**Kick-off: indoor delivery robot for case files**

We are to develop an indoor delivery robot that carries case files under lock between the rooms of courthouses, where clerks now walk them round. The buyer is a systems integrator that adds its own software and livery, installs the fleet and services it on site.

Volume is 150 a year. Manufactured cost may reach €4,500, with €30,000 for all tooling.

**It must**
- carry 20 kg of A4 folders (330 by 250 mm) in two batches of 10 kg, kept apart;
- stay locked on the way and without power, yet let an authorised person empty a dead robot;
- take orders from a person standing at it;
- drive at 1 m/s on dry, hard floors, cross the buildings' square 15 mm door sills, and climb 1:12 ramps and hold there, even without power;
- find its own way, stop short of people and stairs, and stop on contact when creeping forward;
- have an emergency stop to ISO 13850;
- run 8 hours on a charge, at an average draw of 55 W.

**Limits**
- At most 550 mm wide, 650 mm long and 1,350 mm high, so that people can pass it and see over it.
- At most 60 kg empty.
- One person can roll it clear when it is stopped or dead.
- Whatever opens for loading takes 50 N of leaning at its free edge.
- The battery is changed on site with hand tools, the robot standing.

**Existing dock**
Two sprung contacts, one 20 mm above the other, their middle 95 mm above the floor. They stand 35 mm proud and press with 10 N each. The dock charges 25.6 V packs to 29.2 V at 3 A.

We assemble and test in-house. Around us are the usual subcontractors: foundries, plastics and rubber moulders, machining and sheet-metal shops, printing services, extruders, coaters and electronics assemblers.

## Design

I start with the forces. I allow 50 kg for the robot, so laden it weighs 70 × 9.81 = 687 N. A 1:12 ramp pulls it back with 687 × 0.083 = 57 N, and rolling drag at 2 % adds 14 N. Two 150 mm drive wheels then need 71 × 0.075 / 2 = 2.7 N m each. The square 15 mm sill is the harder case, and it shapes the whole running gear.

**Six wheels on a floor that isn't flat**

The robot must turn in a corridor, so I put two drive wheels in the middle, 380 mm apart, and a caster near each corner. Geared motors would be cheap, but with a brake each is about 150 mm long. Of the 335 mm between the tyres they would leave 35 mm, and the battery, 136 mm wide, begins only 20 mm behind the axle. Hub motors keep that room free. Rated at 3.5 N m and 7 N m peak, they push with 93 N and 187 N together. Each runs on two 6002 bearings, which see about 130 N a wheel.

Six wheels fixed to one frame would leave the tyres hanging over a dip. Sprung slides cure that, but their force ignores the payload. Springs set to two fifths of the empty weight give 196 N, which is only 29 % of the laden robot. Instead, each side gets a rocker with the drive wheel ahead of its pivot and the rear caster behind. The pivot lies 85 mm behind the axle, and the trailing caster touches down 107 mm behind the pivot, so the tyres take 107/192 = 56 % of what the rockers carry. I estimate that as about two fifths of the whole weight, laden or not. The front casters are fast to the frame, so the body can't nod forward.

A bare 75 mm caster wheel needs a push of 1.33 times its load at a 15 mm step. Acetal shoes beside each fork ramp it up at 12 degrees. With friction of 0.2, that takes 0.44 of the load, or about 105 N for the laden front pair. The tyres then climb with a lever of √(75² − 60²) = 45 mm: 261 N × 0.045 = 11.7 N m of the 14 N m peak, before the casters' drag. That is tight.

The rockers are 20 mm aluminium plate, laser cut and then milled where the axle, caster and pivot sit. They turn on bronze bushes, in clevises on the bottom plate. A rubber buffer ends the bump, and a soft cone cushions the droop.

Each hub has a spring-applied 4 N m brake that closes when the drive rail dies. Together they hold 107 N against the ramp's 57 N. A dead robot must still roll, so two knobs at the back lift the brakes by cable. A pull of 14 mm, 55 mm from the axle, turns each brake arm 15 degrees, and a quarter turn locks the knob out.

**Plates, covers and what the tooling money allows**

A welded frame would need a fixture, and machining after welding. I stack laser-cut plates on turned posts instead: 3 mm steel at the bottom, 6 mm aluminium over the drive and battery, and a 4 mm deck. The front casters hang from the middle plate on gussets with three M8 screws each.

Injection moulds for covers this large would use up the tooling budget. I vacuum form front cover, rear cover and rim from ABS over plugs, with 3 degrees of draft, and rout the openings. The head and neck have bosses and ribs inside, which forming can't give, so they are printed in nylon powder and painted. The bumpers are compression-moulded rubber.

**Seeing, and stopping in time**

The lidar stands on the middle plate and looks through a 27 mm slot between cover and rim. A depth camera, ultrasonic heads and two floor sensors share one bracket behind the front cover. At 1.2 m/s the brakes stop the laden robot in 1.44 / (2 × 107/70) = 0.47 m, plus 0.12 m for a delay of 0.1 s. The floor sensors see floor up to 760 mm ahead of the front casters, so that speed is usable on the level. Down a 1:12 ramp it keeps to 0.8 m/s, which takes 0.64 / (2 × 50/70) = 0.45 m, plus 0.08 m.

The front bumper stands 34 mm further out than the cover's outline would need. A ribbon switch lies right behind its nose. From 0.25 m/s the robot stops in about 30 mm, within the 31 mm that the chambers fold.

**The locked cabinet**

Two drawers would keep the batches apart, but they need two locks and two pairs of slides. A shelf and one door cost less. A rear door would send the user round from the screen, so the door forms one side and wraps round the front corner. The cabinet is 398 by 390 mm, and a 330 by 250 mm folder lies flat on both levels. Folded 1.2 mm steel needs no tooling and is hard to pry open. The floor is 2 mm steel and the shelf 3 mm aluminium.

A spring throws the bolt and a solenoid draws it, so a power cut leaves the door locked. A key pushes the bolt back on a dead robot. Ribs inside the door carry the hinge load round its rear corner.

The fixed 10.1 inch screen leans back 20 degrees, with its middle 1,113 mm up. An extruded 60 by 30 mm spine, screwed to the deck, and a folded bracket carry it.

**Power, wiring and the way back in**

A 25.6 V, 20 Ah pack holds 512 Wh. Computer, screen, sensors and light draw about 37 W all the time. The open brakes add 14 W, and rolling about as much again. The average therefore depends on how long the robot stands.

Motor leads leave through the 7.5 mm bore of the fixed axle, with slack for the rocker. One harness climbs the column and unplugs under a hatch in the cabinet floor, so the upper body lifts off after four deck screws. The pack's seat is 50 mm above the floor and the skirt's top 45 mm. With the rear cover off (six screws) and then the rear panel (four), the pack slides out backward.

Assembly runs upward: bottom plate with bumpers and rockers, drive, battery box and hub motors, boards and sensors, middle plate, deck, cabinet, column and head. The door and the base covers come last. The hub motors drop out through the bottom plate, so a wheel can be changed without opening the stack.

**Where it stands against the brief**

The second emergency stop asked for below is still missing from the model that follows, and it holds up the release.

- Payload and folders: to be tested with full folders. Each level takes 10 kg, and 10 kg of paper lying flat already makes some 210 mm. A level 220 mm high would leave 10 mm for covers and air, so the shelf sits low enough to give the upper one about 280 mm, which leaves 70 mm. The lower one has about 310 mm. One door opens both batches, which is the price of a single lock. Whether the buyer takes that as kept apart is still to be asked; if not, each level needs its own door and lock.
- Locked without power, key access: met, as only the solenoid or the key draws the sprung bolt.
- Orders from a standing person: met, on the touch screen 1,113 mm up.
- Speed: met, 1.2 m/s.
- Ramp: climbing met at 2.7 of 3.5 N m; holding met at 107 N against 57 N, with tyre grip to be tested.
- 15 mm sill: to be tested. Laden, the tyres' climb alone takes 11.7 of the 14 N m peak. From a standstill their grip on its edge must also reach 45/60 = 0.75; if they slip, they need softer rubber. The controller slows it to 0.5 m/s for every sill, since a square one at full speed can topple it. Sills that aren't mapped are left to the depth camera; whether it sees 15 mm in time has to be tested. If it doesn't, every sill must be mapped.
- Finding its way, people and stairs: to be tested. Nothing watches the floor behind, so it reverses only to dock. Stairs near a dock stay a hazard, which the installation manual must rule out.
- Stop on contact: to be tested. By calculation it holds at up to 0.25 m/s forward, with 1 mm of fold to spare. That assumes 30 ms of delay; if more is measured, it must creep slower. Down a ramp that isn't enough, so the controller holds creeping to 0.15 m/s: 0.0225 / (2 × 50/70) = 16 mm there, plus 6 mm to trip and react.
- Emergency stop: not met yet, and to be tested after the change. The latching button is on the back of the head, 1,120 mm up, and cuts the drive relay. The head hides it from anyone in front, so a second one must face forward, in the same circuit. It needs 32 mm of front and 20 mm behind it. The bezel is at most 22 mm wide, and the column leaves 3.5 mm before the spine. The neck is deep enough, but there the camera, the call button and the cables are in the way. The cabinet's front wall has 110 mm of flat sheet beside the column, on the side away from the door, and a 330 mm folder and the 22 mm ribs leave over 30 mm of depth behind it. So the second button has to go there, about 800 mm up, with a steel cover over its back and its lead through the wall behind the column. Both buttons need a yellow background, which isn't in the model yet. The call button on the neck is blue, since someone would press a red one for a stop.
- 8 hours: met with a new pack if the draw holds, 512/55 = 9.3 h. The pack needs replacing at 440/512 = 86 % of its capacity. The 55 W average is to be tested.
- Size: met, 487 mm wide, 588 mm long over the bumpers and 1,200 mm high.
- Mass: about 50 kg estimated, to be weighed.
- Rolling it clear: met on a level floor, where it takes 14 N, with the brake knobs and the top plate's edge as a grip; to be tested on ramps and sills. A backward push there starts to lean the empty body at an estimated 47 N; the rockers cause that. For ramps and sills a pull strap of 3 mm belting, screwed to the middle plate, reaches out through a slot in the rear cover. It is 195 mm up, where the same lean takes 47 × 930/195 = 224 N; pulling the laden tyres over a sill takes 261 × 45/60 = 196 N.
- 50 N on the open door: to be tested. Pressed down, it puts only about 22 MPa on the ribs; pushed past its end, it puts 20 N m on the hinges' stops, which their maker must confirm.
- Battery change: met, with hex keys for ten screws and a seat 5 mm above the skirt.
- Dock: met. The bars are 20 mm apart, their middle 95 mm up, and lie 24.5 mm inside the rear bumper, which leaves the contacts 10 mm of spring travel.
- Cost and tooling: not costed. Quotes must be held against €4,500 a robot and €30,000 before release. Formed covers, printed head parts, laser-cut plates and the single door serve them.

design.py (build123d, millimetres) builds the pieces and their assembly, and ends with product, the parts list, where each made piece names the folder of its shop programs. Its other words: bodies: what moves as one, the first standing still; joins: how the copies of a body hold; joints: a tree, each at 0 in the pose drawn; after: joints that move first; holds_by: the pair that keeps a setting, or hand, or load; stops: copies that meet at the end of a range; couples: gears, screws, belts and cables; followers: pushed along until they touch; rolls: how it runs on the floor; cables: drawn only; order: each copy with the way it comes from, and how far; show: about six seconds of the product at work; set: formed after fitting; along: threaded on before the wire is fixed; bends: pressed aside as the other moves; carries: the load of its use; yearly: how many are made in a year; spec: the ratings, loads, sizes and flows of such a product; aside: pushed off its place meanwhile; drives: what moves each axis; tools: tool points with their payload; harnesses: wires and cables with their ends, holds and runs, cut to length. Part 1 of 4:

FILE: design.py
"""Indoor delivery robot for case files: two braked hub motors on rockers, four casters, a locked cabinet, a column and a screen head."""

import math
from functools import cache

from build123d import *


X, Y, Z = Vector(1, 0, 0), Vector(0, 1, 0), Vector(0, 0, 1)
SIDES = (1, -1)
HALF_TURNS = (Rot(0, 0, 0), Rot(0, 0, 180))
CLEAR = {3: 3.4, 4: 4.5, 5: 5.5, 6: 6.6, 8: 9}  # ISO 273 medium
CLINCH_HOLE = {3: 4.2, 4: 5.4, 6: 8.7}


def four(x, y, centre=0):
    return [(a * x, centre + b * y) for b in SIDES for a in SIDES]


def both(*spots):
    return [(s * x, y) for x, y in spots for s in SIDES]


def shifted(spots, dx, dy):
    return [(x + dx, y + dy) for x, y in spots]


def tan(angle):
    return math.tan(math.radians(angle))


# Plan of the base at its waist; every plate, cover and band is an offset of it
BASE_W, BASE_L = 464, 514
CORNER_R, END_R, SIDE_R, SIDE_BREAK, BOW = 125, 1000, 800, 70, 6

# Base covers and rim
COVER_T, COVER_DRAFT = 2.5, 3
HEM_Z, FLARE_Z, WAIST_Z, FLARE = 46, 54, 64, 10
WAIST_SEAM_Z, WAIST_SEAM_H, WAIST_SEAM_DEPTH = 68, 1, 0.6
COVER_TOP, RIM_Z, RIM_GROW = 203, 230, -4
REAR_COVER_TOP = RIM_Z - 1
COVER_EDGE_R, RIM_EDGE_R, RECESS_EDGE_R, FLARE_R = 6, 7, 3.5, 8
COVER_GAP, COVER_OPENING = 0.6, -33
RECESS_Y, RECESS_Z, RECESS_W, RECESS_SLOPE, RECESS_LEAN, RECESS_R = -241, 166, 88, 42, 4, 14
WINDOW, WINDOW_Z, PANE = (76, 13), 176, (90, 19, 1)
CLIFF_X, CLIFF_SLOT = 97, (13, 6)
PORT_Z, PORT_D, BARREL_D = 130, 17.5, 16
SONAR_X, SONAR_Z, SONAR_PITCH = 114, 104, 25
COVER_SCREW_Y, COVER_SCREW_Z = 14, (82, 125, 168)
VENT, VENTS = (50, 6), both(*((32, z) for z in (170, 183, 209)))
LINER_T, LINER_GROW, LINER_ROOM = 2, -13.5, (146, 150)
LOCATOR, LOCATOR_Y = (132, 12), -244
TONGUE, TONGUE_L, TONGUE_X, TONGUE_Z, TONGUE_PLAY, TONGUE_LEAD_IN = (10, 6), 27, 56, 106, 0.3, 2

# Chassis
BOTTOM_Z, BOTTOM_T, BOTTOM_GROW = 33, 3, 1.5
POST_D, POST_L, SPACER_L, POST_THREAD = 14, 152, 62, 16
CLOSING_T, DECK_T, CLOSING_GROW, DECK_GROW = 6, 4, -11.5, -13
BED = BOTTOM_Z + BOTTOM_T
CLOSING_Z = BED + POST_L
CLOSING_TOP = CLOSING_Z + CLOSING_T
DECK_Z = CLOSING_TOP + SPACER_L
DECK_TOP = DECK_Z + DECK_T
RIM_TOP = DECK_TOP + COVER_T
POSTS, SPACERS = four(180, 103) + both((101, 62)), four(110, 135)  # each clevis has a post on either side
WHEEL_WAY = [(163, 219, 156), (143, 190, 88), (120, 190, 50)]  # x from, x to, length: tyre, brake and axle come out downward
CASTER_HOLE, CASTER_SWING = 128, (-3.5, 2)
BELLY_HATCH, BELLY_WAY, BELLY_Y = (170, 116), (144, 102), -39  # a hand reaches the drive's plugs, and the drive comes out
BELLY_SCREWS = four(79, 26, BELLY_Y)
LINER_NOTCH, CLOSING_NOTCH = (190, -231), (236, -225)
BAY_Y, BAY_L, DECK_BAY_W = 82, 132, 192  # the way down to the computer
RIM_OPENING, RIM_SCREWS = (336, -182, 152, 22), both((183, -120), (183, -20), (183, 80))
BRACKET_T, BRACKET_R, BRACKET_FOOT = 2, 2, 26
SIDE_BRACKET_W, SIDE_BRACKET_Z, SIDE_BRACKET_SCREW = 50, 72, (206, 15)

# Skirt, contact strip, bumper and light strip
SKIRT_Z, SKIRT_H, SKIRT_T, BUMPER_T, BUMPER_H = 25, 20, 2, 8, 15
BUMPER_Z, BUMPER_GROW = SKIRT_Z + SKIRT_H - BUMPER_H, BOTTOM_GROW + SKIRT_T
# Laden, with 1 mm to trip and 30 ms of delay, it stops in 30 mm from 0.25 m/s ahead and in 13 from 0.15 m/s astern; the chambers fold by 31 and 14
FRONT_STROKE, REAR_STROKE = 34, 17
BUMPER_SKIN, BUMPER_WALL, BUMPER_WEB, CHAMBERS, CHAMBER_PITCH = 1.5, 2, 2, 13, 33
RIBBON_H, RIBBON_T, RIBBON_LEAD_Z, RIBBON_LEAD_D = 12, 2, 40, 5
RIBBON_Y = BASE_L / 2 + BUMPER_GROW + BUMPER_T - BUMPER_SKIN - RIBBON_T  # the switch's back, less the stroke
LIGHT_GROW, LIGHT, LIGHT_LEAD, LIGHT_LEAD_D = 1, (8, 8), (-60, -249.5), 9

# Drive wheels
TRACK, TYRE_D, TYRE_W, DRUM_D = 380, 150, 45, 120
AXLE_Z, AXLE_D, AXLE_FLATS, AXLE_BORE, AXLE_END = TYRE_D / 2, 15, 12, 7.5, 66
HUB_BEARING, HUB_BEARING_Z = (15, 32, 9), (12, -21)  # 6002-2RS
STATOR_D, STATOR_SLOTS, SLOT_R, AIR_GAP = 92, 24, 37, 0.6
MAGNETS, MAGNET_T = 20, 2
BRAKE_D, BRAKE_Z, BRAKE_DISC_D, BRAKE_DISC_Z = 82, (-44.5, -23), 72, (-27.5, -25)

# Hand release of the brakes. Two knobs at the back pull the brakes' arms and lock with a quarter turn, so a stopped or dead robot rolls
ARM, ARM_Z, ARM_SEAT_D, ARM_CABLE, ARM_SWING = (10, 62), (-36, -33), 76, 55, 15
ARM_X, LUG_X, LUG_T = TRACK / 2 + sum(ARM_Z) / 2, Vector(ARM[0] / 2, ARM[1]).rotate(Axis.Z, -ARM_SWING).X, 3
RELEASE_X, RELEASE_Y, RELEASE_Z, RELEASE_PULL, GUIDE_L, KNOB_D, KNOB_PORT_D = 120, 222, 165, 14, 36, 22, 25
RELEASES, RELEASE_BRACKET, RELEASE_T, RELEASE_HOLES = both((RELEASE_X, RELEASE_Z)), (38, 36), 3, both((11, -17))
RELEASE_SCREWS = [spot for x, _ in RELEASES for spot in shifted(RELEASE_HOLES, x, RELEASE_Y)]

# Pull strap on the closing plate, for ramps and sills: a pull this low doesn't lean the body. It ends just inside the rear bumper
STRAP, STRAP_Y, STRAP_GRIP, STRAP_GRIP_Y, STRAP_HOLES, STRAP_SLOT = (90, 74, 3), 247, (66, 25), 14.5, both((28, -22)), (98, 8)
STRAP_SCREWS = shifted(STRAP_HOLES, 0, STRAP_Y)

# Casters
CASTER_X, CASTER_Y = 135, 168
CASTERS, CASTER_H, CASTER_D, CASTER_W, TRAIL = four(CASTER_X, CASTER_Y), 98, 75, 24, 24
FORK_GAP, FORK_T, CASTER_AXLE_D = 28, 3, 8
# Two shoes on each fork ramp it up a 15 mm sill and leave the wheel the last 3 mm: the push is 0.44 of the caster's load, where the bare wheel needs 1.33
SHOE_X, SHOE_T, SHOE_R, SHOE_SCREW = FORK_GAP / 2 + FORK_T, 5, 3, (8, 68)
SHOE = [(-55, 17), (9, 3), (16, 3), (37, 36), (15, 77), (1, 77), (-55, 23)]  # aft of the swivel's axis, above the floor
RISER_T, RISER_L, RISER_FOOT, RISER_RAKE = 25, CLOSING_Z - CASTER_H, 36, 40
RISER_HOLES, RISER_THREAD = (6, -29, -64), 18
RISER_SCREWS = both(*((CASTER_X, -CASTER_Y - y) for y in RISER_HOLES))

# Suspension. The front casters are fast to the frame, so the body can't nod forward. On each side a rocker shares its load
# between drive wheel and rear caster, which gives the tyres two fifths of the weight; braking turns it the way that presses the tyre down.
PIVOT_Y, PIVOT_Z, PIVOT_D, BUMP, DROOP = 85, 60, 12, -8, 4.5  # enough for a 15 mm sill under any wheel
ROCKER_T, ROCKER_BOSS, ROCKER_R = 20, 16, 5
BOSS_T, FLANK, FLANK_V = 19, (40, 14), 13  # both flanks of the boss are milled from one zero, so the plate's tolerance stays out of the stack
BUSH, BUSH_FLANGE = (16, 10), (20, 2)  # ISO 2795
CLEVIS, CLEVIS_WEB, CLEVIS_LEAD_IN, CLEVIS_HOLES, CLEVIS_THREAD = (50, 30, 40), 4, 1, four(18.5, 8.5), 12
CLEVIS_GAP = BOSS_T + 2 * BUSH_FLANGE[1] + 0.3
PIVOTS = both((CASTER_X, PIVOT_Y))
CLEVIS_SCREWS = [(x + u, y + v) for x, y in PIVOTS for u, v in CLEVIS_HOLES]
CAP, CAP_R, CAP_GAP, CAP_SCREWS, CAP_THREAD = (ROCKER_T, 44, 10), 3, 1, [(0, 15), (0, -15)], 13
AXLE_SLOT, CAP_Z = 15.2, AXLE_Z - AXLE_FLATS / 2
STOPS, BUFFER_L, BUFFER_Z = both((CASTER_X, -50)), 20, CLOSING_Z - SPACER_L
DROOP_STOP = (25, CAP_Z + CAP_GAP - BED)  # a soft cone that touches the level rocker, so that it cushions the body's lean backward from the start

# The rocker's outline, from its pivot: u aft, v up
SEAT_U, SEAT_V, AXLE_U, SOLE_V = CASTER_Y - PIVOT_Y, CASTER_H - PIVOT_Z, -PIVOT_Y, CAP_Z + CAP_GAP - PIVOT_Z
NOSE_U, HEEL_U, FOOT, KEEL, SEAT_ENDS, SEAT_STEP, HUMP_U, HUMP_V = -150, -58, (-45, -21), (8, -15), (55, 101), 2, 15, 66

# Battery, drive, boards and computer
SHEET, SHEET_R = 1.2, 1.5
BATTERY, BATTERY_Y = (136, 180, 125), 110
BATTERY_PLAY, BATTERY_STOP, PLINTH = 1, 26, 13  # the pack slides out backward, over the skirt
BATTERY_BACK, BATTERY_PLUG_Z = BATTERY_Y + BATTERY[1] / 2, 162
BATTERY_PAD, PAD_SQUEEZE = (100, 18, 5), 1.5  # ahead of the pack; the service panel's screws squeeze it
PAD_SEAT = BATTERY[1] / 2 + BATTERY_PAD[2] - PAD_SQUEEZE
HOOD_X, HOOD_L, HOOD_H = BATTERY[0] / 2 + BATTERY_PLAY, 170, PLINTH + SHEET + BATTERY[2] + BATTERY_PLAY
HOOD_FOOT, HOOD_END, HOOD_SCREWS = (-78, -2), 91, both((82, -68), (82, -12))
HOOD_EAR_X, HOOD_EAR_Z = 95, (60, 96)
DRIVE, DRIVE_Y, DRIVE_SCREWS = (140, 96, 32), -142, four(50, 38)
TRAY, TRAY_Y, TRAY_POSTS = (210, 134), -142, both((92, -84), (62, -199))  # four screws from below free the tray, which leaves by the front with its boards
TRAY_Z = BED + SPACER_L
STANDOFF_L, BOARD_T = 8, 1.6
POWER_BOARD, POWER_AT = (120, 100), (-43, -141)
CONTROL_BOARD, CONTROL_AT = (76, 100), (63, -141)
LOCK_BOARD, LOCK_BOARD_AT = (60, 44), (70, -95)
BOARD_Z, BOARD_EDGE = TRAY_Z + STANDOFF_L, 5
COMPUTER, COMPUTER_Y, COMPUTER_SCREWS = (150, 110, 42), 135, both((83, 0))
LIDAR_Y, LIDAR_D, LIDAR_H, LIDAR_SCREWS = -178, 76, 39, four(21, 21)
CLOSING_WAYS, DECK_WAY, WAY_D = both((45, -25)), (-45, -25), 34
SMALL_WAY_D = 16

# Sensor bracket and service panel
SENSOR_Y, SENSOR_W, SENSOR_LOW, STEM_W = -229, 276, 84, 90
CAMERA = (90, 25, 22)
SENSOR_SHELF = WINDOW_Z - CAMERA[2] / 2
SHELF_SCREW_Y = SENSOR_Y + 15
CAMERA_SCREW_X, CAMERA_SHELF_W, MODULE_SCREW, MODULE_T = 22.5, 100, 13, 7
MODULES = [*both((SONAR_X, SONAR_Z)), (0, PORT_Z)]
# The floor sensors' rows of zones dip 15, 25, 35 and 45 degrees and meet the floor 760, 480, 350 and 280 ahead of the front casters.
CLIFF, CLIFF_SCREW_X, CLIFF_DIP, CLIFF_SKIN_Y = (26, 9, 4), 8.5, 30, -246.4
CLIFF_BEAM, CLIFF_BACK, CLIFF_TAB = (-Y).rotate(Axis.X, CLIFF_DIP), 15, 5
CLIFF_SEATS = [Plane(Vector(x, CLIFF_SKIN_Y, WINDOW_Z) - CLIFF_BEAM * CLIFF_BACK, X, CLIFF_BEAM) for x in (CLIFF_X, -CLIFF_X)]
PANEL_Y, PANEL_W, PANEL_LOW, PANEL_TOP, REAR_PORT_Z = 242, 206, 60, 150, 134
PANEL_SCREWS, FOOT_SCREWS = both((85, 69), (85, 87)), both((30, SENSOR_Y + 16))
DOCK_Z, DOCK_BLOCK, DOCK_BAR, DOCK_PITCH, DOCK_SUNK = 95, (112, 44, 14), (80, 8, 10), 20, 5
DOCK_R, DOCK_SCREW_X, BAR_SCREW_X, BAR_THREAD, BAR_CHAMFER = 5, 49, 25, 6, 1
BAR_POCKET, BAR_SLEEVE_D, BAR_SLEEVE_HOLE = (DOCK_BAR[0] + 0.2, DOCK_BAR[1] + 0.2), 7, 7.2
SWITCH_AT, JACK_AT = (-84, 130), (-50, 132)

# Cabinet
CAB_W, CAB_FRONT, CAB_REAR = 398, -205, 185
CAB_FRONT_R, CAB_REAR_R = 34, 90
CAB_Z, TOP_Z = RIM_TOP + 0.7, 930
CAB_TOP = TOP_Z - SHEET
TOP_W, TOP_EDGE, TOP_EDGE_T, TOP_OVERHANG, TOP_R = 458, 18, 3, 10, 60
SEAM_X, SEAM_W, RETURN = 131, 7.4, 12
DOOR_Z, DOOR_TOP, DOOR_GAP = 288, 910, 2
SHELF_SCREW_Z, SHELF_SCREW_X = 590, 114

# Inside and back of the cabinet
SLEEVE_L, SLEEVE_BORE, LIP, FLOOR_T = 32, 7, 21, 2
CUSHION, REBATE = (6, 10), (18, 17)  # the jamb turns in behind the door's edge, so that no blade passes the seam
SHELF_T, SHELF_R, SHELF_LIP = 3, 4, 28
FLOOR_Z, SHELF_Z, ROOF_Z = DECK_TOP + SLEEVE_L, 606, CAB_TOP - SLEEVE_L - SHEET
REAR_BOLTS = both((84, 172))  # at the ends of the back wall, behind the floor hatch
FLOOR_BOLTS, TOP_STUDS = both((150, -160), (150, -25)) + REAR_BOLTS, four(150, 135, -25)
REAR_SCREW_X = 60
JAMBS = [(FLOOR_Z + 4, SHELF_Z + SHELF_T - SHELF_LIP - 1), (SHELF_Z + SHELF_T + 2, ROOF_Z - 3)]
HINGE_X, HINGE_OFF, HINGE_Z, HINGE_HOLE, DOOR_SWING = 80, 7, (350, 850), (17, 16), 110
HINGE_PLATE, RIB_W, RIB_T, WALL_RIB_END, DOOR_RIB_END = (24, 50, 6), 22, 3, 20, -168
HINGE_ROOM, CURL, HEM_L = 27, 310, 8  # the door's edge curls round the hinges' axis, so its gap to the wall's hem stays 2 at any angle
CURLS = list(zip((DOOR_Z, *(z + HINGE_ROOM for z in HINGE_Z)), (*(z - HINGE_ROOM for z in HINGE_Z), DOOR_TOP)))
HEMS = [(CURLS[1][0], JAMBS[0][1]), (JAMBS[1][0], CURLS[1][1])]  # the shelf slides in between them
RIVET_D, RIVET_HOLE, RIVET_GRIP = 4, 4.2, HINGE_OFF - 1 + SHEET + HINGE_PLATE[2]
LOCK, LOCK_X, LOCK_Y, LOCK_SCREWS, LOCK_SETTING = ((-30, 16), (-22, 52), 28), 160, -140, [(-20, 12), (6, 44)], 2
LOCK_Z = SHELF_Z - LOCK[2] / 2
LATCH = Plane((LOCK_X, LOCK_Y, LOCK_Z), Z.cross(Vector(LOCK_X - HINGE_X, LOCK_Y - CAB_REAR - HINGE_OFF)), Z)  # x: the way that the strike leaves
BOLT, BOLT_OUT, BOLT_THROW, BOLT_TAIL = (12, 8), 6, 10, (22, 25)
THROAT, PLUNGER_D, PLUNGER_Y, PLUNGER_THROW = (17, 8), 6, -15, 10
STRIKE_H, STRIKE_BAR, STRIKE_PLAY, STRIKE_FOOT = 22, 6, 3, 26  # the strike may arrive 3 off, across the throat and in height
KEY_AT, KEY_D, KEY_FLATS, KEY_L, KEY_CAM = (-113, LOCK_Z - 44), 19, 16, 35, (24, 12, 2)
PLUG_L = KEY_L + 0.1 + KEY_CAM[2]
FLOOR_BAY_W, FLOOR_HATCH, FLOOR_HATCH_SCREWS, KEY_WAY_D = 236, (274, 152), four(128, 45, BAY_Y), 12
PULL, PULL_AT = (30, 90), (-95, 760)
LOCK_WAY, TOP_SOCKET = (90, -180), (30, -160)
HATCH, HATCH_WAY, HATCH_AT, HATCH_SCREW_X, HATCH_Z = (102, 84), (68, 68), (70, -103), 43, ROOF_Z - SHEET

# Column
COLUMN_W, COLUMN_D, COLUMN_R, COLUMN_DRAFT = 110, 36, 18, 4
SPINE, SPINE_WALL, SPINE_BOSS, SPINE_THREAD = (60, 30), 2, 10, 16
SPINE_Y, SPINE_TOP, SPINE_WAY = CAB_FRONT - SPINE[1] / 2, TOP_Z - 2, (22, 15)
SPINE_PORTS = four((SPINE[0] - SPINE_BOSS) / 2, (SPINE[1] - SPINE_BOSS) / 2)
CLEAT_X, CLEAT_Z, CLEAT_H = 41, (340, 540, 860), 20
MAST, MAST_Z, MAST_TOP = (38, 16), 820, 1026
MAST_SCREWS, NECK_SCREWS = both((7, 835), (7, 878)), both((7, 950), (7, 1016))

# Neck and head
HEAD_W, HEAD_H, HEAD_R, HEAD_CROWN, HEAD_TILT = 261, 188, 45, 420, 20
HEAD_Y, HEAD_Z, HEAD_T, BEZEL_D, BEZEL_W, GLASS_T = -240, 1113, 3, 9, 4.5, 2
HEAD = Plane((0, HEAD_Y, HEAD_Z), X, (-Y).rotate(Axis.X, -HEAD_TILT))  # the face; its z points at the user
HEAD_D = 46
HEAD_ROWS = [(BEZEL_D, 0), (21, 4), (32, 14), (40, 29), (HEAD_D, 48)]  # depth, inset
NECK_BACK, NECK_BACK_R, NECK_RIB, NECK_TOP = -197, 12, 12, 1093
NECK_ROWS = [  # height, width, front
    (TOP_Z + 0.5, 107, -241), (955, 109, -242), (978, 119, -244), (1000, 138, -248), (1022, 172, -254),
    (1044, 184, -256), (1066, 166, -256), (1088, 140, -256), (1110, 120, -256)]
NECK_CAMERA, NECK_BUTTON, FITTING_D = (0, -239.5, 955), (0, -244, 999), 18
LCD, MAINBOARD, MAINBOARD_V = (228.6, 143, 5), (110, 56, 16), 32  # the outline of a 10.1 inch 1280 x 800 module
BEZEL_SCREWS, BEZEL_GRIP, BEZEL_HOLE = four(120, 40), 4, 3.9
HEAD_MOUNT, HEAD_WAY = both((37.5, -38), (37.5, -72)), ([(0, -62)], (50, 44), 8)
STOP_V, SPEAKERS, ANTENNA, ANTENNAS = 24, both((52, 22)), (40, 12, 1.5), both((56, -12))
LEAD_AT = (HEAD_W / 2 - 4, -2, -17)  # where the cabinet lead leaves the head


# ---------------------------------------------------------------- features that many pieces share

def block(x, y, z, mode=Mode.ADD):
    """A box between limits; a single size is centred."""
    limits = [v if isinstance(v, tuple) else (-v / 2, v / 2) for v in (x, y, z)]
    with Locations(tuple((a + b) / 2 for a, b in limits)):
        Box(*(abs(b - a) for a, b in limits), mode=mode)


def rods(d, spots, along, length, mode=Mode.ADD):
    with Locations([Plane(Vector(p), z_dir=along) for p in spots]):
        Cylinder(d / 2, length, align=(Align.CENTER, Align.CENTER, Align.MIN), mode=mode)


def holes(d, spots, along, depth):
    rods(d, spots, along, depth, Mode.SUBTRACT)


def disc(d, z0, z1, mode=Mode.ADD):
    rods(d, [(0, 0, z0)], Z, z1 - z0, mode)


def circles(d, spots):
    with Locations(spots):
        Circle(d / 2, mode=Mode.SUBTRACT)


def level(spots, z):
    return [Vector(x, y, z) for x, y in spots]


def upright(spots, y):
    return [Vector(x, y, z) for x, z in spots]


def facing_front(y):
    """The plane at y whose sketch axes are x and z; it extrudes toward the front."""
    return Plane.XZ.offset(-y)


def windows(plane, spots, size, r):
    with BuildSketch(plane) as cut:
        with Locations(spots):
            if 2 * r < min(size):
                RectangleRounded(*size, r)
            else:
                SlotOverall(*size)
    return cut.sketch


def turned(*points):
    """The half section through (diameter, z) points."""
    with BuildSketch(Plane.XZ) as section:
        Polygon(*((d / 2, z) for d, z in points), align=None)
    return section.sketch


def rounded_path(points, radii, left=0):
    """Lines and arcs along a polyline with rounded corners, set off to its left."""
    points = [Vector(p) for p in points]
    ways = [(b - a).normalized() for a, b in zip(points, points[1:])]
    here, edges = points[0] + Z.cross(ways[0]) * left, []
    for corner, a, b, r in zip(points[1:], ways, ways[1:], radii):
        hand = math.copysign(1, a.cross(b).Z)
        centre = corner - a * r * tan(a.get_angle(b) / 2) + Z.cross(a) * hand * r
        arc = [centre + Z.cross(w) * (left - hand * r) for w in (a, (a + b).normalized(), b)]
        edges += [Edge.make_line(here, arc[0]), Edge.make_three_point_arc(*arc)]
        here = arc[2]
    return [*edges, Edge.make_line(here, points[-1] + Z.cross(ways[-1]) * left)]


def between(a, b):
    return Face(Wire([*a, Edge.make_line(a[-1] @ 1, b[-1] @ 1), *b, Edge.make_line(b[0] @ 0, a[0] @ 0)]))


def strip(plane, points, radii, near, far):
    """The band between two offsets to the left of a rounded path."""
    return plane * between(rounded_path(points, radii, near), rounded_path(points, radii, far))


def fold(plane, points, span, t=SHEET, r=SHEET_R):
    """Folded sheet: t thick to the left of the points, inside radius r, between two levels over the plane."""
    p = [Vector(q) for q in points]
    inner = r if isinstance(r, list) else [r] * (len(p) - 2)
    radii = [k + t * ((b - a).cross(c - b).Z > 0) for a, b, c, k in zip(p, p[1:], p[2:], inner)]
    extrude(strip(plane.offset(span[0]), points, radii, 0, t), span[1] - span[0], dir=plane.z_dir)


def half_plan(start=0):
    """Corners and radii of the front half of the base, anticlockwise."""
    half, tip = BASE_W / 2, BASE_L / 2 + END_R * (1 / math.cos(math.radians(BOW)) - 1)
    x = (half - (tip - SIDE_BREAK) * tan(BOW)) / (1 - tan(BOW) ** 2)
    right = [(x, x * tan(BOW) - tip), (half, -SIDE_BREAK), (half, -start)]
    return [*((-u, v) for u, v in right[::-1]), (0, -tip), *right], [SIDE_R, CORNER_R, END_R, CORNER_R, SIDE_R]


def plan(grow, z=0):
    front = rounded_path(*half_plan(), -grow)[1:-1]
    rear = [e.rotate(Axis.Z, 180) for e in front]
    flats = [Edge.make_line(a[-1] @ 1, b[0] @ 0) for a, b in ((front, rear), (rear, front))]
    return Pos(0, 0, z) * Face(Wire([*front, flats[0], *rear, flats[1]]))


def wall_grow(z):
    return (WAIST_Z - z) * tan(COVER_DRAFT)


def board_holes(size, at=(0, 0)):
    return shifted(four(size[0] / 2 - BOARD_EDGE, size[1] / 2 - BOARD_EDGE), *at)


# ---------------------------------------------------------------- skin of the base

RECESS = Plane((0, RECESS_Y, RECESS_Z), X, (-Y).rotate(Axis.X, -RECESS_LEAN))


@cache
def tub(top, wall=0, low=HEM_Z):
    """The base's outer body up to a height, or what lies one wall inside it."""
    drop = wall * tan(22.5)
    rows = [(FLARE + (FLARE_Z - drop - low) * tan(COVER_DRAFT), low), (FLARE, FLARE_Z - drop), (0, WAIST_Z - drop), (wall_grow(top - wall), top - wall)]
    with BuildPart() as body:
        loft([plan(grow - wall, z) for grow, z in rows], ruled=True)
        for (_, z), r in zip(rows[1:], (FLARE_R - wall, FLARE_R + wall, COVER_EDGE_R - wall)):
            fillet(body.edges().filter_by_position(Axis.Z, z - 0.01, z + 0.01), r)
    return body.part


@cache
def recess(wall=0):
    """The scoop round the depth window, open to the lidar slot; its flanks splay toward the front."""
    rise, depth, splay = 60, 20, 20
    top = RECESS_W / 2 + rise / tan(RECESS_SLOPE)
    faces = []
    for z in (-wall, depth):
        grow = z * tan(splay) + wall / math.cos(math.radians(splay))
        edges = rounded_path([(-top, rise), (-RECESS_W / 2, 0), (RECESS_W / 2, 0), (top, rise)], [RECESS_R] * 2, -grow)
        faces.append(RECESS.offset(z) * Face(Wire([*edges, Edge.make_line(edges[-1] @ 1, edges[0] @ 0)])))
    with BuildPart() as scoop:
        loft(faces, ruled=True)
        fillet(scoop.faces().sort_by(Axis.Y)[-1].edges().sort_by(Axis.Z)[:-1], 2 + wall)
    return scoop.part


COVER_SCREW_WAY = {s: (X * s).rotate(Axis.Y, -s * COVER_DRAFT) for s in SIDES}
FRONT_PORTS = [(0, PORT_Z), *both(*((SONAR_X + k * SONAR_PITCH / 2, SONAR_Z) for k in SIDES))]
FRONT_WINDOW, REAR_PORTS = ([(0, WINDOW_Z)], WINDOW, 6), [JACK_AT, (0, REAR_PORT_Z)]
REAR_WINDOWS = [([(0, DOCK_Z)], (DOCK_BLOCK[0] + 3, DOCK_BLOCK[1] + 3), 6), ([SWITCH_AT], (28, 22), 4), (VENTS, VENT, 3), ([(0, CLOSING_TOP + 2)], STRAP_SLOT, 3)]


def cover_screws(side, ends=SIDES):
    return [Vector(side * (BASE_W / 2 + wall_grow(z)), end * COVER_SCREW_Y, z) for end in ends for z in COVER_SCREW_Z]


def waist_seam_floor():
    return plan(wall_grow(WAIST_SEAM_Z) - WAIST_SEAM_DEPTH, WAIST_SEAM_Z)


def trim_cover(end, top):
    split(bisect_by=Plane((0, end * COVER_GAP, 0), z_dir=Y * end))
    extrude(plan(COVER_OPENING, top - 2 * COVER_T), 3 * COVER_T, dir=Z, mode=Mode.SUBTRACT)
    extrude(plan(FLARE, WAIST_SEAM_Z) - waist_seam_floor(), WAIST_SEAM_H, dir=Z, mode=Mode.SUBTRACT)
    for s, way in COVER_SCREW_WAY.items():
        holes(CLEAR[4], [p + way for p in cover_screws(s, [end])], -way, 2 * COVER_T)


def cliff_slots():
    """Square to the floor sensors' beams; the skin cuts them on the slant."""
    size = (CLIFF_SLOT[0], round(CLIFF_SLOT[1] * math.cos(math.radians(CLIFF_DIP + COVER_DRAFT))))
    return [windows(seat, [(0, 0)], size, size[1]) for seat in CLIFF_SEATS]


def front_body(wall=0, low=HEM_Z):
    with BuildPart() as body:
        add(tub(COVER_TOP, wall, low))
        add(recess(wall), mode=Mode.SUBTRACT)
        fillet(body.edges().group_by(Axis.Z)[-1].sort_by_distance(RECESS.origin)[0], RECESS_EDGE_R - wall)
    return body.part


def make_front_cover():
    with BuildPart() as cover:
        add(front_body())
        add(front_body(COVER_T, HEM_Z - 1), mode=Mode.SUBTRACT)
        trim_cover(-1, COVER_TOP)
        holes(PORT_D, upright(FRONT_PORTS, SENSOR_Y), -Y, 40)
        extrude(windows(facing_front(SENSOR_Y), *FRONT_WINDOW), 40, mode=Mode.SUBTRACT)
        for slot in cliff_slots():
            extrude(slot, 2 * CLIFF_BACK, mode=Mode.SUBTRACT)
    return cover.part


def make_rear_cover():
    with BuildPart() as cover:
        add(tub(REAR_COVER_TOP))
        add(tub(REAR_COVER_TOP, COVER_T, HEM_Z - 1), mode=Mode.SUBTRACT)
        trim_cover(1, REAR_COVER_TOP)
        holes(PORT_D, upright(REAR_PORTS, PANEL_Y), Y, 30)
        holes(KNOB_PORT_D, upright(RELEASES, RELEASE_Y), Y, 40)
        for window in REAR_WINDOWS:
            extrude(windows(facing_front(PANEL_Y), *window), -30, mode=Mode.SUBTRACT)
    return cover.part


def make_cover_locator():
    """Cemented inside the front cover in a jig that pins the sonar ports. Its tongues enter the sensor bracket before the heads reach their ports."""
    (wide, high), low = TONGUE, TONGUE_Z - TONGUE[1] / 2
    with BuildPart() as locator:
        block(LOCATOR[0], (-BASE_L / 2, LOCATOR_Y), (low, low + LOCATOR[1]))
        add(tub(COVER_TOP, COVER_T, HEM_Z - 1), mode=Mode.INTERSECT)
        for x in (TONGUE_X, -TONGUE_X):
            block((x - wide / 2, x + wide / 2), (LOCATOR_Y, LOCATOR_Y + TONGUE_L), (low, low + high))
        chamfer(locator.edges().group_by(Axis.Y)[-1], TONGUE_LEAD_IN)
    return locator.part


@cache
def rim_body(wall=0, low=RIM_Z):
    with BuildPart() as body:
        loft([plan(RIM_GROW - wall + (RIM_Z - z) * tan(COVER_DRAFT), z) for z in (low, RIM_TOP - wall)], ruled=True)
        fillet(body.edges().group_by(Axis.Z)[-1], RIM_EDGE_R - wall)
    return body.part


def rim_opening():
    """Hidden under the cabinet and the column."""
    width, front, rear, r = RIM_OPENING
    with BuildSketch(Plane.XY.offset(DECK_Z)) as opening:
        with Locations((0, (front + rear) / 2)):
            RectangleRounded(width, rear - front, r)
        with Locations((0, SPINE_Y + SPINE[1] / 2 - 1.5)):
            RectangleRounded(SPINE[0] + 4, 2 * SPINE[1], 5)
        for x, y in REAR_BOLTS:
            with Locations((x, rear)):
                SlotCenterToCenter(2 * (y - rear), POST_D + 3, rotation=90)
    return opening.sketch


def make_rim():
    with BuildPart() as rim:
        add(rim_body())
        add(rim_body(COVER_T, RIM_Z - 1), mode=Mode.SUBTRACT)
        extrude(rim_opening(), 10, mode=Mode.SUBTRACT)
        holes(CLEAR[4], level(RIM_SCREWS, DECK_Z), Z, 10)
    return rim.part


def front_notch(width, y):
    with Locations((0, y - 20)):
        RectangleRounded(width, 40, 8, mode=Mode.SUBTRACT)


def make_slot_liner():
    """The matt black floor of the lidar slot."""
    with BuildPart() as liner:
        with BuildSketch():
            add(plan(LINER_GROW))
            split(bisect_by=Plane.XZ.offset(2))
            RectangleRounded(2 * LINER_ROOM[0], 2 * LINER_ROOM[1], 12, mode=Mode.SUBTRACT)
            SlotCenterToCenter(-2 * LIDAR_Y, LIDAR_D + 4, rotation=90, mode=Mode.SUBTRACT)
            front_notch(*LINER_NOTCH)
        extrude(amount=LINER_T)
    return liner.part


def make_depth_window():
    with BuildPart() as pane:
        extrude(windows(Plane.XY, [(0, 0)], PANE[:2], 6), PANE[2])
    return pane.part


def band(grow, t, height):
    with BuildPart() as piece:
        extrude(strip(Plane.XY, *half_plan(COVER_GAP), -grow, -grow - t), height, dir=Z)
    return piece.part


def make_skirt():
    with BuildPart() as skirt:
        add(band(BOTTOM_GROW, SKIRT_T, SKIRT_H))
        holes(RIBBON_LEAD_D, [(0, -BASE_L / 2, RIBBON_LEAD_Z - SKIRT_Z)], -Y, 10)  # the contact strip's lead
    return skirt.part


def bumper_back(depth=0):
    return rounded_path(*half_plan(COVER_GAP), -BUMPER_GROW - depth)


def bumper_face(stroke, depth=0):
    """The base's outline moved ahead, so that the stroke is the same across the width."""
    points, radii = half_plan(COVER_GAP)
    return rounded_path([points[0], *shifted(points[1:-1], 0, -stroke), points[-1]], radii, depth - BUMPER_GROW - BUMPER_T)


def ribbon_groove(stroke):
    return between(bumper_face(stroke, BUMPER_SKIN), bumper_face(stroke, BUMPER_SKIN + RIBBON_T))


def make_contact_strip(stroke):
    with BuildPart() as ribbon:
        extrude(Pos(0, 0, BUMPER_H - BUMPER_WALL) * ribbon_groove(stroke), RIBBON_H, dir=-Z)
    return ribbon.part


def bumper(stroke):
    """A rubber shell, open below. The ribbon switch lies right behind its nose and closes first; then the chambers fold."""
    with BuildSketch() as chambers:
        with Locations((0, -BASE_L / 2)), GridLocations(CHAMBER_PITCH, 0, CHAMBERS, 1):
            Rectangle(CHAMBER_PITCH - BUMPER_WEB, BASE_L)
        add(between(bumper_back(BUMPER_WALL), bumper_face(stroke, 2 * BUMPER_SKIN + RIBBON_T)), mode=Mode.INTERSECT)
    back, ceiling = BASE_L / 2 + BUMPER_GROW, BUMPER_H - BUMPER_WALL
    with BuildPart() as shell:
        extrude(between(bumper_back(), bumper_face(stroke)), BUMPER_H, dir=Z)
        for room in (chambers.sketch, ribbon_groove(stroke)):
            extrude(room, ceiling, dir=Z, mode=Mode.SUBTRACT)
        block(RIBBON_LEAD_D, (-RIBBON_Y - stroke - 1, 1 - back), (0, ceiling), Mode.SUBTRACT)  # the switch's lead
    return shell.part


def make_bumper():
    return bumper(FRONT_STROKE)


def make_rear_bumper():
    return bumper(REAR_STROKE)


def make_light_strip():
    with BuildPart() as light:
        with BuildSketch():
            add(plan(LIGHT_GROW))
            add(plan(LIGHT_GROW - LIGHT[0]), mode=Mode.SUBTRACT)
        extrude(amount=-LIGHT[1])
        block(10, (0, BASE_L), 40, Mode.SUBTRACT)
    return light.part


# ---------------------------------------------------------------- chassis

def make_bottom_plate():
    with BuildSketch() as wheel_ways:
        for inner, outer, length in WHEEL_WAY:
            with Locations(both(((inner + outer) / 2, 0))):
                Rectangle(outer - inner, length)
        fillet(wheel_ways.vertices(), 9)
    with BuildPart() as plate:
        with BuildSketch():
            add(plan(BOTTOM_GROW))
            add(wheel_ways.sketch, mode=Mode.SUBTRACT)
            circles(CASTER_HOLE, CASTERS[2:])
            with Locations(shifted(CASTERS[:2], 0, sum(CASTER_SWING) / 2)):
                SlotCenterToCenter(CASTER_SWING[1] - CASTER_SWING[0], CASTER_HOLE, rotation=90, mode=Mode.SUBTRACT)
            with Locations((0, BELLY_Y)):
                RectangleRounded(*BELLY_WAY, 4, mode=Mode.SUBTRACT)
            circles(4, BELLY_SCREWS)
            circles(CLEAR[6], POSTS + TRAY_POSTS + CLEVIS_SCREWS)
            circles(CLINCH_HOLE[6], STOPS)
            circles(CLEAR[4], shifted(DRIVE_SCREWS, 0, DRIVE_Y) + FOOT_SCREWS + shifted(HOOD_SCREWS, 0, BATTERY_Y))
            circles(LIGHT_LEAD_D, [LIGHT_LEAD])
        extrude(amount=BOTTOM_T)
    return plate.part


def make_belly_hatch():
    with BuildPart() as hatch:
        extrude(windows(Plane.XY, [(0, BELLY_Y)], BELLY_HATCH, 8), SHEET)
        holes(CLEAR[4], BELLY_SCREWS, Z, SHEET)
    return hatch.part


def make_closing_plate():
    with BuildPart() as plate:
        with BuildSketch():
            add(plan(CLOSING_GROW))
            front_notch(*CLOSING_NOTCH)
            circles(CLEAR[6], POSTS + SPACERS + STOPS)
            circles(CLEAR[8], RISER_SCREWS)
            circles(CLEAR[3], shifted(LIDAR_SCREWS, 0, LIDAR_Y))
            circles(CLEAR[4], four(*SIDE_BRACKET_SCREW))
            circles(4, shifted(COMPUTER_SCREWS, 0, COMPUTER_Y) + RELEASE_SCREWS + STRAP_SCREWS)
            circles(WAY_D, CLOSING_WAYS)
        extrude(amount=CLOSING_T)
    return plate.part


def make_deck():
    with BuildPart() as plate:
        with BuildSketch():
            add(plan(DECK_GROW))
            circles(CLEAR[6], SPACERS + shifted(SPINE_PORTS, 0, SPINE_Y))
            circles(CLINCH_HOLE[6], FLOOR_BOLTS)
            circles(4, RIM_SCREWS)
            circles(WAY_D, [DECK_WAY])
            with Locations((0, BAY_Y)):
                RectangleRounded(DECK_BAY_W, BAY_L, 10, mode=Mode.SUBTRACT)
        extrude(amount=DECK_T)
    return plate.part


def tap_hole(d, pitch, depth, at, along):
    """A blind thread, its core hole three pitches deeper, and the drill's point."""
    core, floor = round(d - pitch, 1), depth + 3 * pitch
    with BuildPart() as hole:
        revolve(turned((0, 0), (d, 0), (d, depth), (core, depth), (core, floor), (0, floor + core / 2 * tan(31))), Axis.Z)
    return Plane(at, z_dir=along) * hole.part


def pillar(d, length):
    ends = [tap_hole(6, 1, POST_THREAD, (0, 0, 0), Z), tap_hole(6, 1, POST_THREAD, (0, 0, length), -Z)]
    with BuildPart() as piece:
        disc(d, 0, length)
        chamfer(piece.edges().filter_by(GeomType.CIRCLE), 0.5)
        add(ends, mode=Mode.SUBTRACT)
    return piece.part


def make_post():
    return pillar(POST_D, POST_L)


def make_spacer():
    return pillar(POST_D, SPACER_L)


def make_caster_riser():
    """A gusset: its long top spreads a blow on the front caster over three screws."""
    half = RISER_FOOT / 2
    taps = [tap_hole(10, 1.5, RISER_THREAD, (0, 0, 0), Z), *(tap_hole(8, 1.25, RISER_THREAD, (0, y, RISER_L), -Z) for y in RISER_HOLES)]
    with BuildPart() as riser:
        with BuildSketch(Plane.YZ):
            Polygon((-half, 0), (half, 0), (half, RISER_L), (-half - RISER_L * tan(RISER_RAKE), RISER_L), align=None)
        extrude(amount=RISER_T / 2, both=True)
        add(taps, mode=Mode.SUBTRACT)
    return riser.part


def make_side_bracket():
    """Joins the two covers to each other and to the closing plate."""
    inside = [(BASE_W / 2 + wall_grow(z) - COVER_T, z) for z in (SIDE_BRACKET_Z, CLOSING_Z)]
    x, y = SIDE_BRACKET_SCREW
    with BuildPart() as bracket:
        fold(Plane.XZ, [*inside, (x - 10, CLOSING_Z)], (-SIDE_BRACKET_W / 2, SIDE_BRACKET_W / 2), BRACKET_T, BRACKET_R)
        holes(CLINCH_HOLE[4], cover_screws(1), -COVER_SCREW_WAY[1], 8)
        holes(CLINCH_HOLE[4], level([(x, y), (x, -y)], CLOSING_Z), -Z, BRACKET_T)
    return bracket.part


def make_release_bracket():
    """Hangs under the closing plate, so the rear cover comes off over the knob."""
    wide, high = RELEASE_BRACKET
    with BuildPart() as bracket:
        fold(Plane.YZ, [(0, -high), (0, 0), (-BRACKET_FOOT, 0)], (-wide / 2, wide / 2), RELEASE_T, RELEASE_T)
        holes(CLEAR[4], RELEASE_HOLES, -Z, RELEASE_T)
        holes(10.2, [(0, 0, RELEASE_Z - CLOSING_Z)], -Y, RELEASE_T)  # the knob's guide, M10 x 1
    return bracket.part


MODULE_SCREWS = [(x, z + k * MODULE_SCREW) for x, z in MODULES for k in SIDES]
CAMERA_SCREWS = both((CAMERA_SCREW_X, SHELF_SCREW_Y))
CLIFF_SCREWS = [seat.from_local_coords((s * CLIFF_SCREW_X, 0, -BRACKET_T)) for seat in CLIFF_SEATS for s in SIDES]
RECEIVER_SCREWS = both((MODULE_SCREW, REAR_PORT_Z))


def make_sensor_bracket():
    """A shelf for the depth camera, and two tabs that lean forward and aim the floor sensors down."""
    back, shoulder, seat = SENSOR_Y + BRACKET_FOOT, SENSOR_SHELF - 8, CLIFF_SEATS[0]
    root, tip = seat.origin.Z - (SENSOR_Y - seat.origin.Y) / tan(CLIFF_DIP), seat.from_local_coords((0, CLIFF_TAB, 0))
    with BuildPart() as bracket:
        block(SENSOR_W, (SENSOR_Y, SENSOR_Y + BRACKET_T), (SENSOR_LOW, shoulder))
        fold(Plane.YZ, [(back, SENSOR_SHELF), (SENSOR_Y, SENSOR_SHELF), (SENSOR_Y, shoulder)], (-CAMERA_SHELF_W / 2, CAMERA_SHELF_W / 2), BRACKET_T, BRACKET_R)
        for x in (CLIFF_X, -CLIFF_X):
            fold(Plane.YZ, [(tip.Y, tip.Z), (SENSOR_Y, root), (SENSOR_Y, shoulder)], (x - CLIFF[0] / 2, x + CLIFF[0] / 2), BRACKET_T, BRACKET_R)
        fold(Plane.YZ, [(SENSOR_Y, SENSOR_LOW), (SENSOR_Y, BED), (back, BED)], (-STEM_W / 2, STEM_W / 2), BRACKET_T, BRACKET_R)
        extrude(windows(facing_front(SENSOR_Y), MODULES, (16, 10), 2), -BRACKET_T, mode=Mode.SUBTRACT)
        for x, play in ((TONGUE_X, TONGUE_PLAY), (-TONGUE_X, 2)):  # a window and a slot for the cover's tongues
            extrude(windows(facing_front(SENSOR_Y), [(x, TONGUE_Z)], (TONGUE[0] + play, TONGUE[1] + TONGUE_PLAY), 0.2), -BRACKET_T, mode=Mode.SUBTRACT)
        holes(CLEAR[3], upright(MODULE_SCREWS, SENSOR_Y), Y, BRACKET_T)
        holes(CLEAR[3], level(CAMERA_SCREWS, SENSOR_SHELF), -Z, BRACKET_T)
        holes(CLEAR[3], CLIFF_SCREWS, CLIFF_BEAM, BRACKET_T)
        holes(CLINCH_HOLE[4], level(FOOT_SCREWS, BED), Z, BRACKET_T)
    return bracket.part


def make_service_panel():
    """Screwed to the battery hood from behind; its foot turns up and presses the pack against its pad."""
    face, foot = facing_front(PANEL_Y), BED + PLINTH + 3
    with BuildPart() as panel:
        extrude(windows(face, [(0, (PANEL_LOW + PANEL_TOP) / 2)], (PANEL_W, PANEL_TOP - PANEL_LOW), 5), BRACKET_T)
        fold(Plane.YZ, [(BATTERY_BACK, foot + BATTERY_STOP), (BATTERY_BACK, foot), (PANEL_Y, foot), (PANEL_Y, PANEL_LOW)], (-STEM_W / 2, STEM_W / 2), BRACKET_T, BRACKET_R)
        extrude(windows(face, [(0, REAR_PORT_Z)], (10, 16), 2), BRACKET_T, mode=Mode.SUBTRACT)
        extrude(windows(face, [(0, DOCK_Z)], (DOCK_BAR[0], DOCK_BLOCK[1] - 6), 4), BRACKET_T, mode=Mode.SUBTRACT)
        extrude(windows(face, [SWITCH_AT], (19.2, 12.9), 0.2), BRACKET_T, mode=Mode.SUBTRACT)  # KCD1 rocker cut-out
        holes(8.2, upright([JACK_AT], PANEL_Y), -Y, BRACKET_T)  # 5.5 x 2.1 socket, M8
        holes(CLEAR[4], upright(both((DOCK_SCREW_X, DOCK_Z)) + PANEL_SCREWS, PANEL_Y), -Y, BRACKET_T)
        holes(CLEAR[3], upright(RECEIVER_SCREWS, PANEL_Y), -Y, BRACKET_T)
    return panel.part


DOCK_ROWS = [(0, k * DOCK_PITCH / 2) for k in SIDES]
BAR_SCREWS = four(BAR_SCREW_X, DOCK_PITCH / 2)
BAR_TERMINALS, BAR_FIXINGS = BAR_SCREWS[::2], BAR_SCREWS[1::2]


def make_contact_block():
    with BuildPart() as piece:
        extrude(windows(Plane.XY, [(0, 0)], DOCK_BLOCK[:2], DOCK_R), DOCK_BLOCK[2])
        extrude(windows(Plane.XY.offset(DOCK_BLOCK[2]), DOCK_ROWS, BAR_POCKET, BAR_POCKET[1]), -DOCK_SUNK, mode=Mode.SUBTRACT)
        holes(CLEAR[4], BAR_FIXINGS, Z, DOCK_BLOCK[2])
        holes(BAR_SLEEVE_HOLE, BAR_TERMINALS, Z, DOCK_BLOCK[2])  # a ring terminal is clamped on brass
        holes(4, both((DOCK_SCREW_X, 0)), Z, DOCK_BLOCK[2])
    return piece.part


def make_contact_bar():
    threads = [tap_hole(4, 0.7, BAR_THREAD, (s * BAR_SCREW_X, 0, 0), Z) for s in SIDES]
    with BuildPart() as bar:
        extrude(windows(Plane.XY, [(0, 0)], DOCK_BAR[:2], DOCK_BAR[1]), DOCK_BAR[2])
        chamfer(bar.edges().group_by(Axis.Z)[-1], BAR_CHAMFER)
        add(threads, mode=Mode.SUBTRACT)
    return bar.part


def make_battery_tray():
    half = BATTERY[1] / 2
    front = PAD_SEAT + SHEET
    with BuildPart() as tray:
        block(2 * (HOOD_X - BEND), (BEND - front, half), (0, SHEET))
        for s in SIDES:
            lip(X * s, HOOD_X, (-HOOD_L / 2, HOOD_L / 2), -PLINTH - SHEET)
        lip(-Y, front, (BEND - HOOD_X, HOOD_X - BEND), BATTERY_STOP)
    return tray.part


def make_battery_hood():
    ear = PANEL_Y - BRACKET_T - BATTERY_Y
    with BuildPart() as hood:
        fold(Plane.XZ, [(-HOOD_X, BEND), (-HOOD_X, HOOD_H), (HOOD_X, HOOD_H), (HOOD_X, BEND)], (-HOOD_L / 2, HOOD_L / 2))
        for s in SIDES:
            fold(Plane.XZ, [(s * HOOD_X, PLINTH), (s * HOOD_X, 0), (s * HOOD_END, 0)][::s], (-HOOD_FOOT[1], -HOOD_FOOT[0]))
            fold(Plane.XY.offset(-BED), [(s * HOOD_EAR_X, ear), (s * HOOD_X, ear), (s * HOOD_X, HOOD_L / 2)][::s], HOOD_EAR_Z)
        holes(CLINCH_HOLE[4], HOOD_SCREWS, Z, SHEET)
        holes(CLINCH_HOLE[4], upright(shifted(PANEL_SCREWS, 0, -BED), ear), -Y, SHEET)
    return hood.part

def make_battery_pad():
    with BuildPart() as pad:
        extrude(windows(Plane.XY, [(0, 0)], BATTERY_PAD[:2], 4), BATTERY_PAD[2])
    return pad.part


BASE_STANDOFFS = board_holes(POWER_BOARD, POWER_AT) + board_holes(CONTROL_BOARD, CONTROL_AT)


def make_board_tray():
    with BuildPart() as tray:
        with BuildSketch():
            with Locations((0, TRAY_Y)):
                RectangleRounded(*TRAY, 8)
            circles(CLEAR[6], TRAY_POSTS)
            circles(CLINCH_HOLE[3], BASE_STANDOFFS)
        extrude(amount=BRACKET_T)
    return tray.part


def bare_board(size):
    with BuildPart() as board:
        with BuildSketch():
            Rectangle(*size)
            circles(3.2, board_holes(size))
        extrude(amount=BOARD_T)
    return board.part


def make_power_board():
    return bare_board(POWER_BOARD)


def make_control_board():
    return bare_board(CONTROL_BOARD)


def make_lock_board():
    return bare_board(LOCK_BOARD)


# ---------------------------------------------------------------- suspension

def rocker_outline():
    """Its back slopes so that it meets the bump stop squarely; its foot lands on the bottom plate once the droop stop is squeezed by a third."""
    near, far = SEAT_ENDS
    back = [(u, (BUFFER_Z - BUFFER_L - PIVOT_Z) / math.cos(math.radians(BUMP)) - u * tan(BUMP)) for u in (HUMP_U, NOSE_U)]
    with BuildSketch(Plane.YZ) as outline:
        Polygon((NOSE_U, SOLE_V), (HEEL_U, SOLE_V), FOOT, KEEL, (near, SEAT_V - SEAT_STEP), (near, SEAT_V), (far, SEAT_V), (far, HUMP_V), (near, HUMP_V), *back, align=None)
        fillet([v for v in outline.vertices() if abs(v.X - KEEL[0]) > 1 and abs(v.Y - SEAT_V) > SEAT_STEP + 1], ROCKER_R)
        fillet(outline.vertices().sort_by_distance(KEEL)[0], ROCKER_BOSS)
    return outline.sketch


def rocker_flanks():
    return windows(Plane((0, 0, FLANK_V), Y, -Z), [(0, s * (BOSS_T + FLANK[1]) / 2) for s in SIDES], FLANK, 6.5)


def make_rocker():
    """The axle's upper flat bears on the slot's floor; the cap clamps its lower flat and stays clear of the sole."""
    taps = [tap_hole(10, 1.5, RISER_THREAD, (0, SEAT_U, SEAT_V), Z), *(tap_hole(6, 1, CAP_THREAD, (x, AXLE_U + y, SOLE_V), Z) for x, y in CAP_SCREWS)]
    outline = rocker_outline()
    with BuildPart() as rocker:
        extrude(outline, ROCKER_T / 2, both=True)
        extrude(rocker_flanks(), FLANK_V - FOOT[1], mode=Mode.SUBTRACT)
        holes(BUSH[0], [(-ROCKER_T / 2, 0, 0)], X, ROCKER_T)
        chamfer([e for e in rocker.edges().filter_by(GeomType.CIRCLE) if e.is_closed], 0.5)
        block(ROCKER_T, (AXLE_U - AXLE_SLOT / 2, AXLE_U + AXLE_SLOT / 2), (SOLE_V, SOLE_V + AXLE_FLATS - CAP_GAP), Mode.SUBTRACT)
        add(taps, mode=Mode.SUBTRACT)
    return rocker.part


def make_clevis():
    """Stands on the bottom plate; both cheeks are reamed in line for the shoulder screw."""
    wide, long, high = CLEVIS
    taps = [tap_hole(6, 1, CLEVIS_THREAD, (x, y, 0), Z) for x, y in CLEVIS_HOLES]
    with BuildPart() as clevis:
        block(wide, long, (0, high))
        block(CLEVIS_GAP, long, (CLEVIS_WEB, high), Mode.SUBTRACT)
        chamfer(clevis.edges().filter_by(Axis.Y).group_by(Axis.Z)[-1].sort_by(Axis.X)[1:3], CLEVIS_LEAD_IN)
        holes(PIVOT_D, [(-wide / 2, 0, PIVOT_Z - BED)], X, wide)
        add(taps, mode=Mode.SUBTRACT)
    return clevis.part


def make_axle_cap():
    with BuildPart() as cap:
        extrude(windows(Plane.XY, [(0, 0)], CAP[:2], CAP_R), CAP[2])
        holes(CLEAR[6], CAP_SCREWS, Z, CAP[2])
    return cap.part


def make_bush():
    bore, (seat, length), (flange, t) = PIVOT_D + 0.02, BUSH, BUSH_FLANGE
    with BuildPart() as bush:
        revolve(turned((bore, t), (flange, t), (flange, 0), (seat, 0), (seat, t + 0.5 - length), (seat - 1, t - length), (bore, t - length)), Axis.Z)
    return bush.part


def make_pivot_screw():
    """ISO 7379, shoulder f9."""
    shoulder, length = PIVOT_D - 0.04, CLEVIS[0]
    with BuildPart() as screw:
        revolve(turned((0, 9), (18, 9), (18, 0), (shoulder, 0), (shoulder, 0.5 - length), (10, -length), (10, -length - 16), (0, -length - 16)), Axis.Z)
        extrude(hexagon(6, 9), -5, mode=Mode.SUBTRACT)
    return screw.part


def ring(outer, inner, height):
    with BuildPart() as piece:
        with BuildSketch():
            Circle(outer / 2)
            Circle(inner / 2, mode=Mode.SUBTRACT)
        extrude(amount=height)
    return piece.part


def make_sleeve():
    return ring(POST_D, SLEEVE_BORE, SLEEVE_L)


def make_buffer(d, length):
    with BuildPart() as buffer:
        revolve(turned((0, -length), (13, -length), (d, 0), (6, 0), (6, 10), (0, 10)), Axis.Z)
    return buffer.part


# ---------------------------------------------------------------- hub motor (z points outboard) and casters

def make_hub_axle():
    with BuildPart() as axle:
        disc(AXLE_D, -AXLE_END, 21)
        chamfer(axle.edges().filter_by(GeomType.CIRCLE), 0.5)
        disc(19, -12, 12)
        for s in SIDES:
            block(AXLE_D, (s * AXLE_FLATS / 2, s * AXLE_D), (-AXLE_END, CASTER_X + ROCKER_T / 2 - TRACK / 2), Mode.SUBTRACT)
        disc(AXLE_BORE, -AXLE_END, -5, Mode.SUBTRACT)
        holes(6, [(0, 0, -8.5)], X, 10)
    return axle.part


def make_hub_stator():
    with BuildPart() as stator:
        with BuildSketch():
            Circle(STATOR_D / 2)
            with PolarLocations(SLOT_R, STATOR_SLOTS, 180 / STATOR_SLOTS):
                Polygon((-6.5, -1.1), (6.5, -2.8), (6.5, -1), (10, -1), (10, 1), (6.5, 1), (6.5, 2.8), (-6.5, 1.1), align=None, mode=Mode.SUBTRACT)
            Circle(9.5, mode=Mode.SUBTRACT)
        extrude(amount=10, both=True)
        disc(52, 3, 10, Mode.SUBTRACT)
        disc(52, -10, -3, Mode.SUBTRACT)
    return stator.part


def make_hub_winding():
    """The coil heads on one face of the stator, and the ring of leads that links them."""
    with BuildPart() as winding:
        with BuildSketch():
            Circle(33)
            Circle(29, mode=Mode.SUBTRACT)
            with PolarLocations(SLOT_R, STATOR_SLOTS):
                Rectangle(12, 7.5)
        extrude(amount=4)
    return winding.part


def make_hub_encoder():
    """Ring board with the Hall sensors and the encoder's read head."""
    with BuildPart() as board:
        add(ring(50, 24, -BOARD_T))
        with PolarLocations(21, 3):
            Box(5, 8, 6, align=(Align.CENTER, Align.CENTER, Align.MAX))
    return board.part


HUB_SCREWS = [(p.position.X, p.position.Y) for p in PolarLocations(56, 6).local_locations]


def make_hub_drum():
    seat = HUB_BEARING[1]
    with BuildPart() as drum:
        revolve(turned((0, 26), (90, 26), (DRUM_D, 22), (DRUM_D, -18), (105, -18), (105, 18), (88, 22), (40, 22), (40, 12), (seat, 12), (seat, 21), (28, 21), (28, 23), (0, 23)), Axis.Z)
        holes(3, level(HUB_SCREWS, -18), Z, 9)
    return drum.part


def make_hub_magnets():
    """N35SH magnets, bonded in the steel ring that returns their flux."""
    bore = STATOR_D / 2 + AIR_GAP
    with BuildPart() as magnets:
        with BuildSketch():
            Circle(52.5)
            Circle(bore, mode=Mode.SUBTRACT)
            with PolarLocations(bore, MAGNETS):
                Rectangle(2 * MAGNET_T, 1.5, mode=Mode.SUBTRACT)
        extrude(amount=11, both=True)
    return magnets.part


def make_hub_cover():
    seat = HUB_BEARING[1]
    with BuildPart() as cover:
        revolve(turned((16, -25), (40, -25), (52, -22), (DRUM_D, -22), (DRUM_D, -18), (40, -18), (40, -12), (seat, -12), (seat, -21), (28, -21), (28, -22), (16, -22)), Axis.Z)
        rods(3, level(HUB_SCREWS, -18), Z, 7)
        rods(5.5, level(HUB_SCREWS, -22), -Z, 2)
    return cover.part


def make_hub_brake():
    """Magnet body, springs and armature, keyed to the axle: it grips the disc whenever its coil is dead. Either lug takes the release cable's sheath."""
    low, high = ARM_Z
    groove = Pos(0, 0, low - 0.1) * ring(BRAKE_D + 1, ARM_SEAT_D - 0.1, high - low + 0.2)
    with BuildPart() as brake:
        disc(BRAKE_D, *BRAKE_Z)
        for s in SIDES:
            block((s * LUG_X, s * (LUG_X + LUG_T)), (0, ARM[1]), (low - 4, high + 4))
            holes(2.5, [(s * LUG_X, ARM_CABLE, (low + high) / 2)], X * s, LUG_T)
        add(groove, mode=Mode.SUBTRACT)
        disc(BRAKE_DISC_D + 2, BRAKE_DISC_Z[0] - 0.15, BRAKE_DISC_Z[1] + 0.15, Mode.SUBTRACT)
        disc(54, BRAKE_DISC_Z[1], BRAKE_Z[1], Mode.SUBTRACT)
        disc(AXLE_D, *BRAKE_Z, Mode.SUBTRACT)
    return brake.part


def make_hub_brake_arm():
    """Turned either way, its cams lift the armature and its switch opens the coil's circuit, which the drive reads as a bar to running; both are left out."""
    with BuildPart() as arm:
        disc(BRAKE_D, *ARM_Z)
        block(ARM[0], (0, ARM[1]), ARM_Z)
        disc(ARM_SEAT_D, *ARM_Z, Mode.SUBTRACT)
    return arm.part


def make_release_guide():
    with BuildPart() as guide:
        revolve(turned((0, -GUIDE_L), (7, -GUIDE_L), (7, -22), (10, -22), (10, 0), (16, 0), (16, 3), (5.1, 3), (5.1, -1), (7.1, -1),
                       (7.1, -RELEASE_PULL - 4), (0, -RELEASE_PULL - 4)), Axis.Z)
    return guide.part
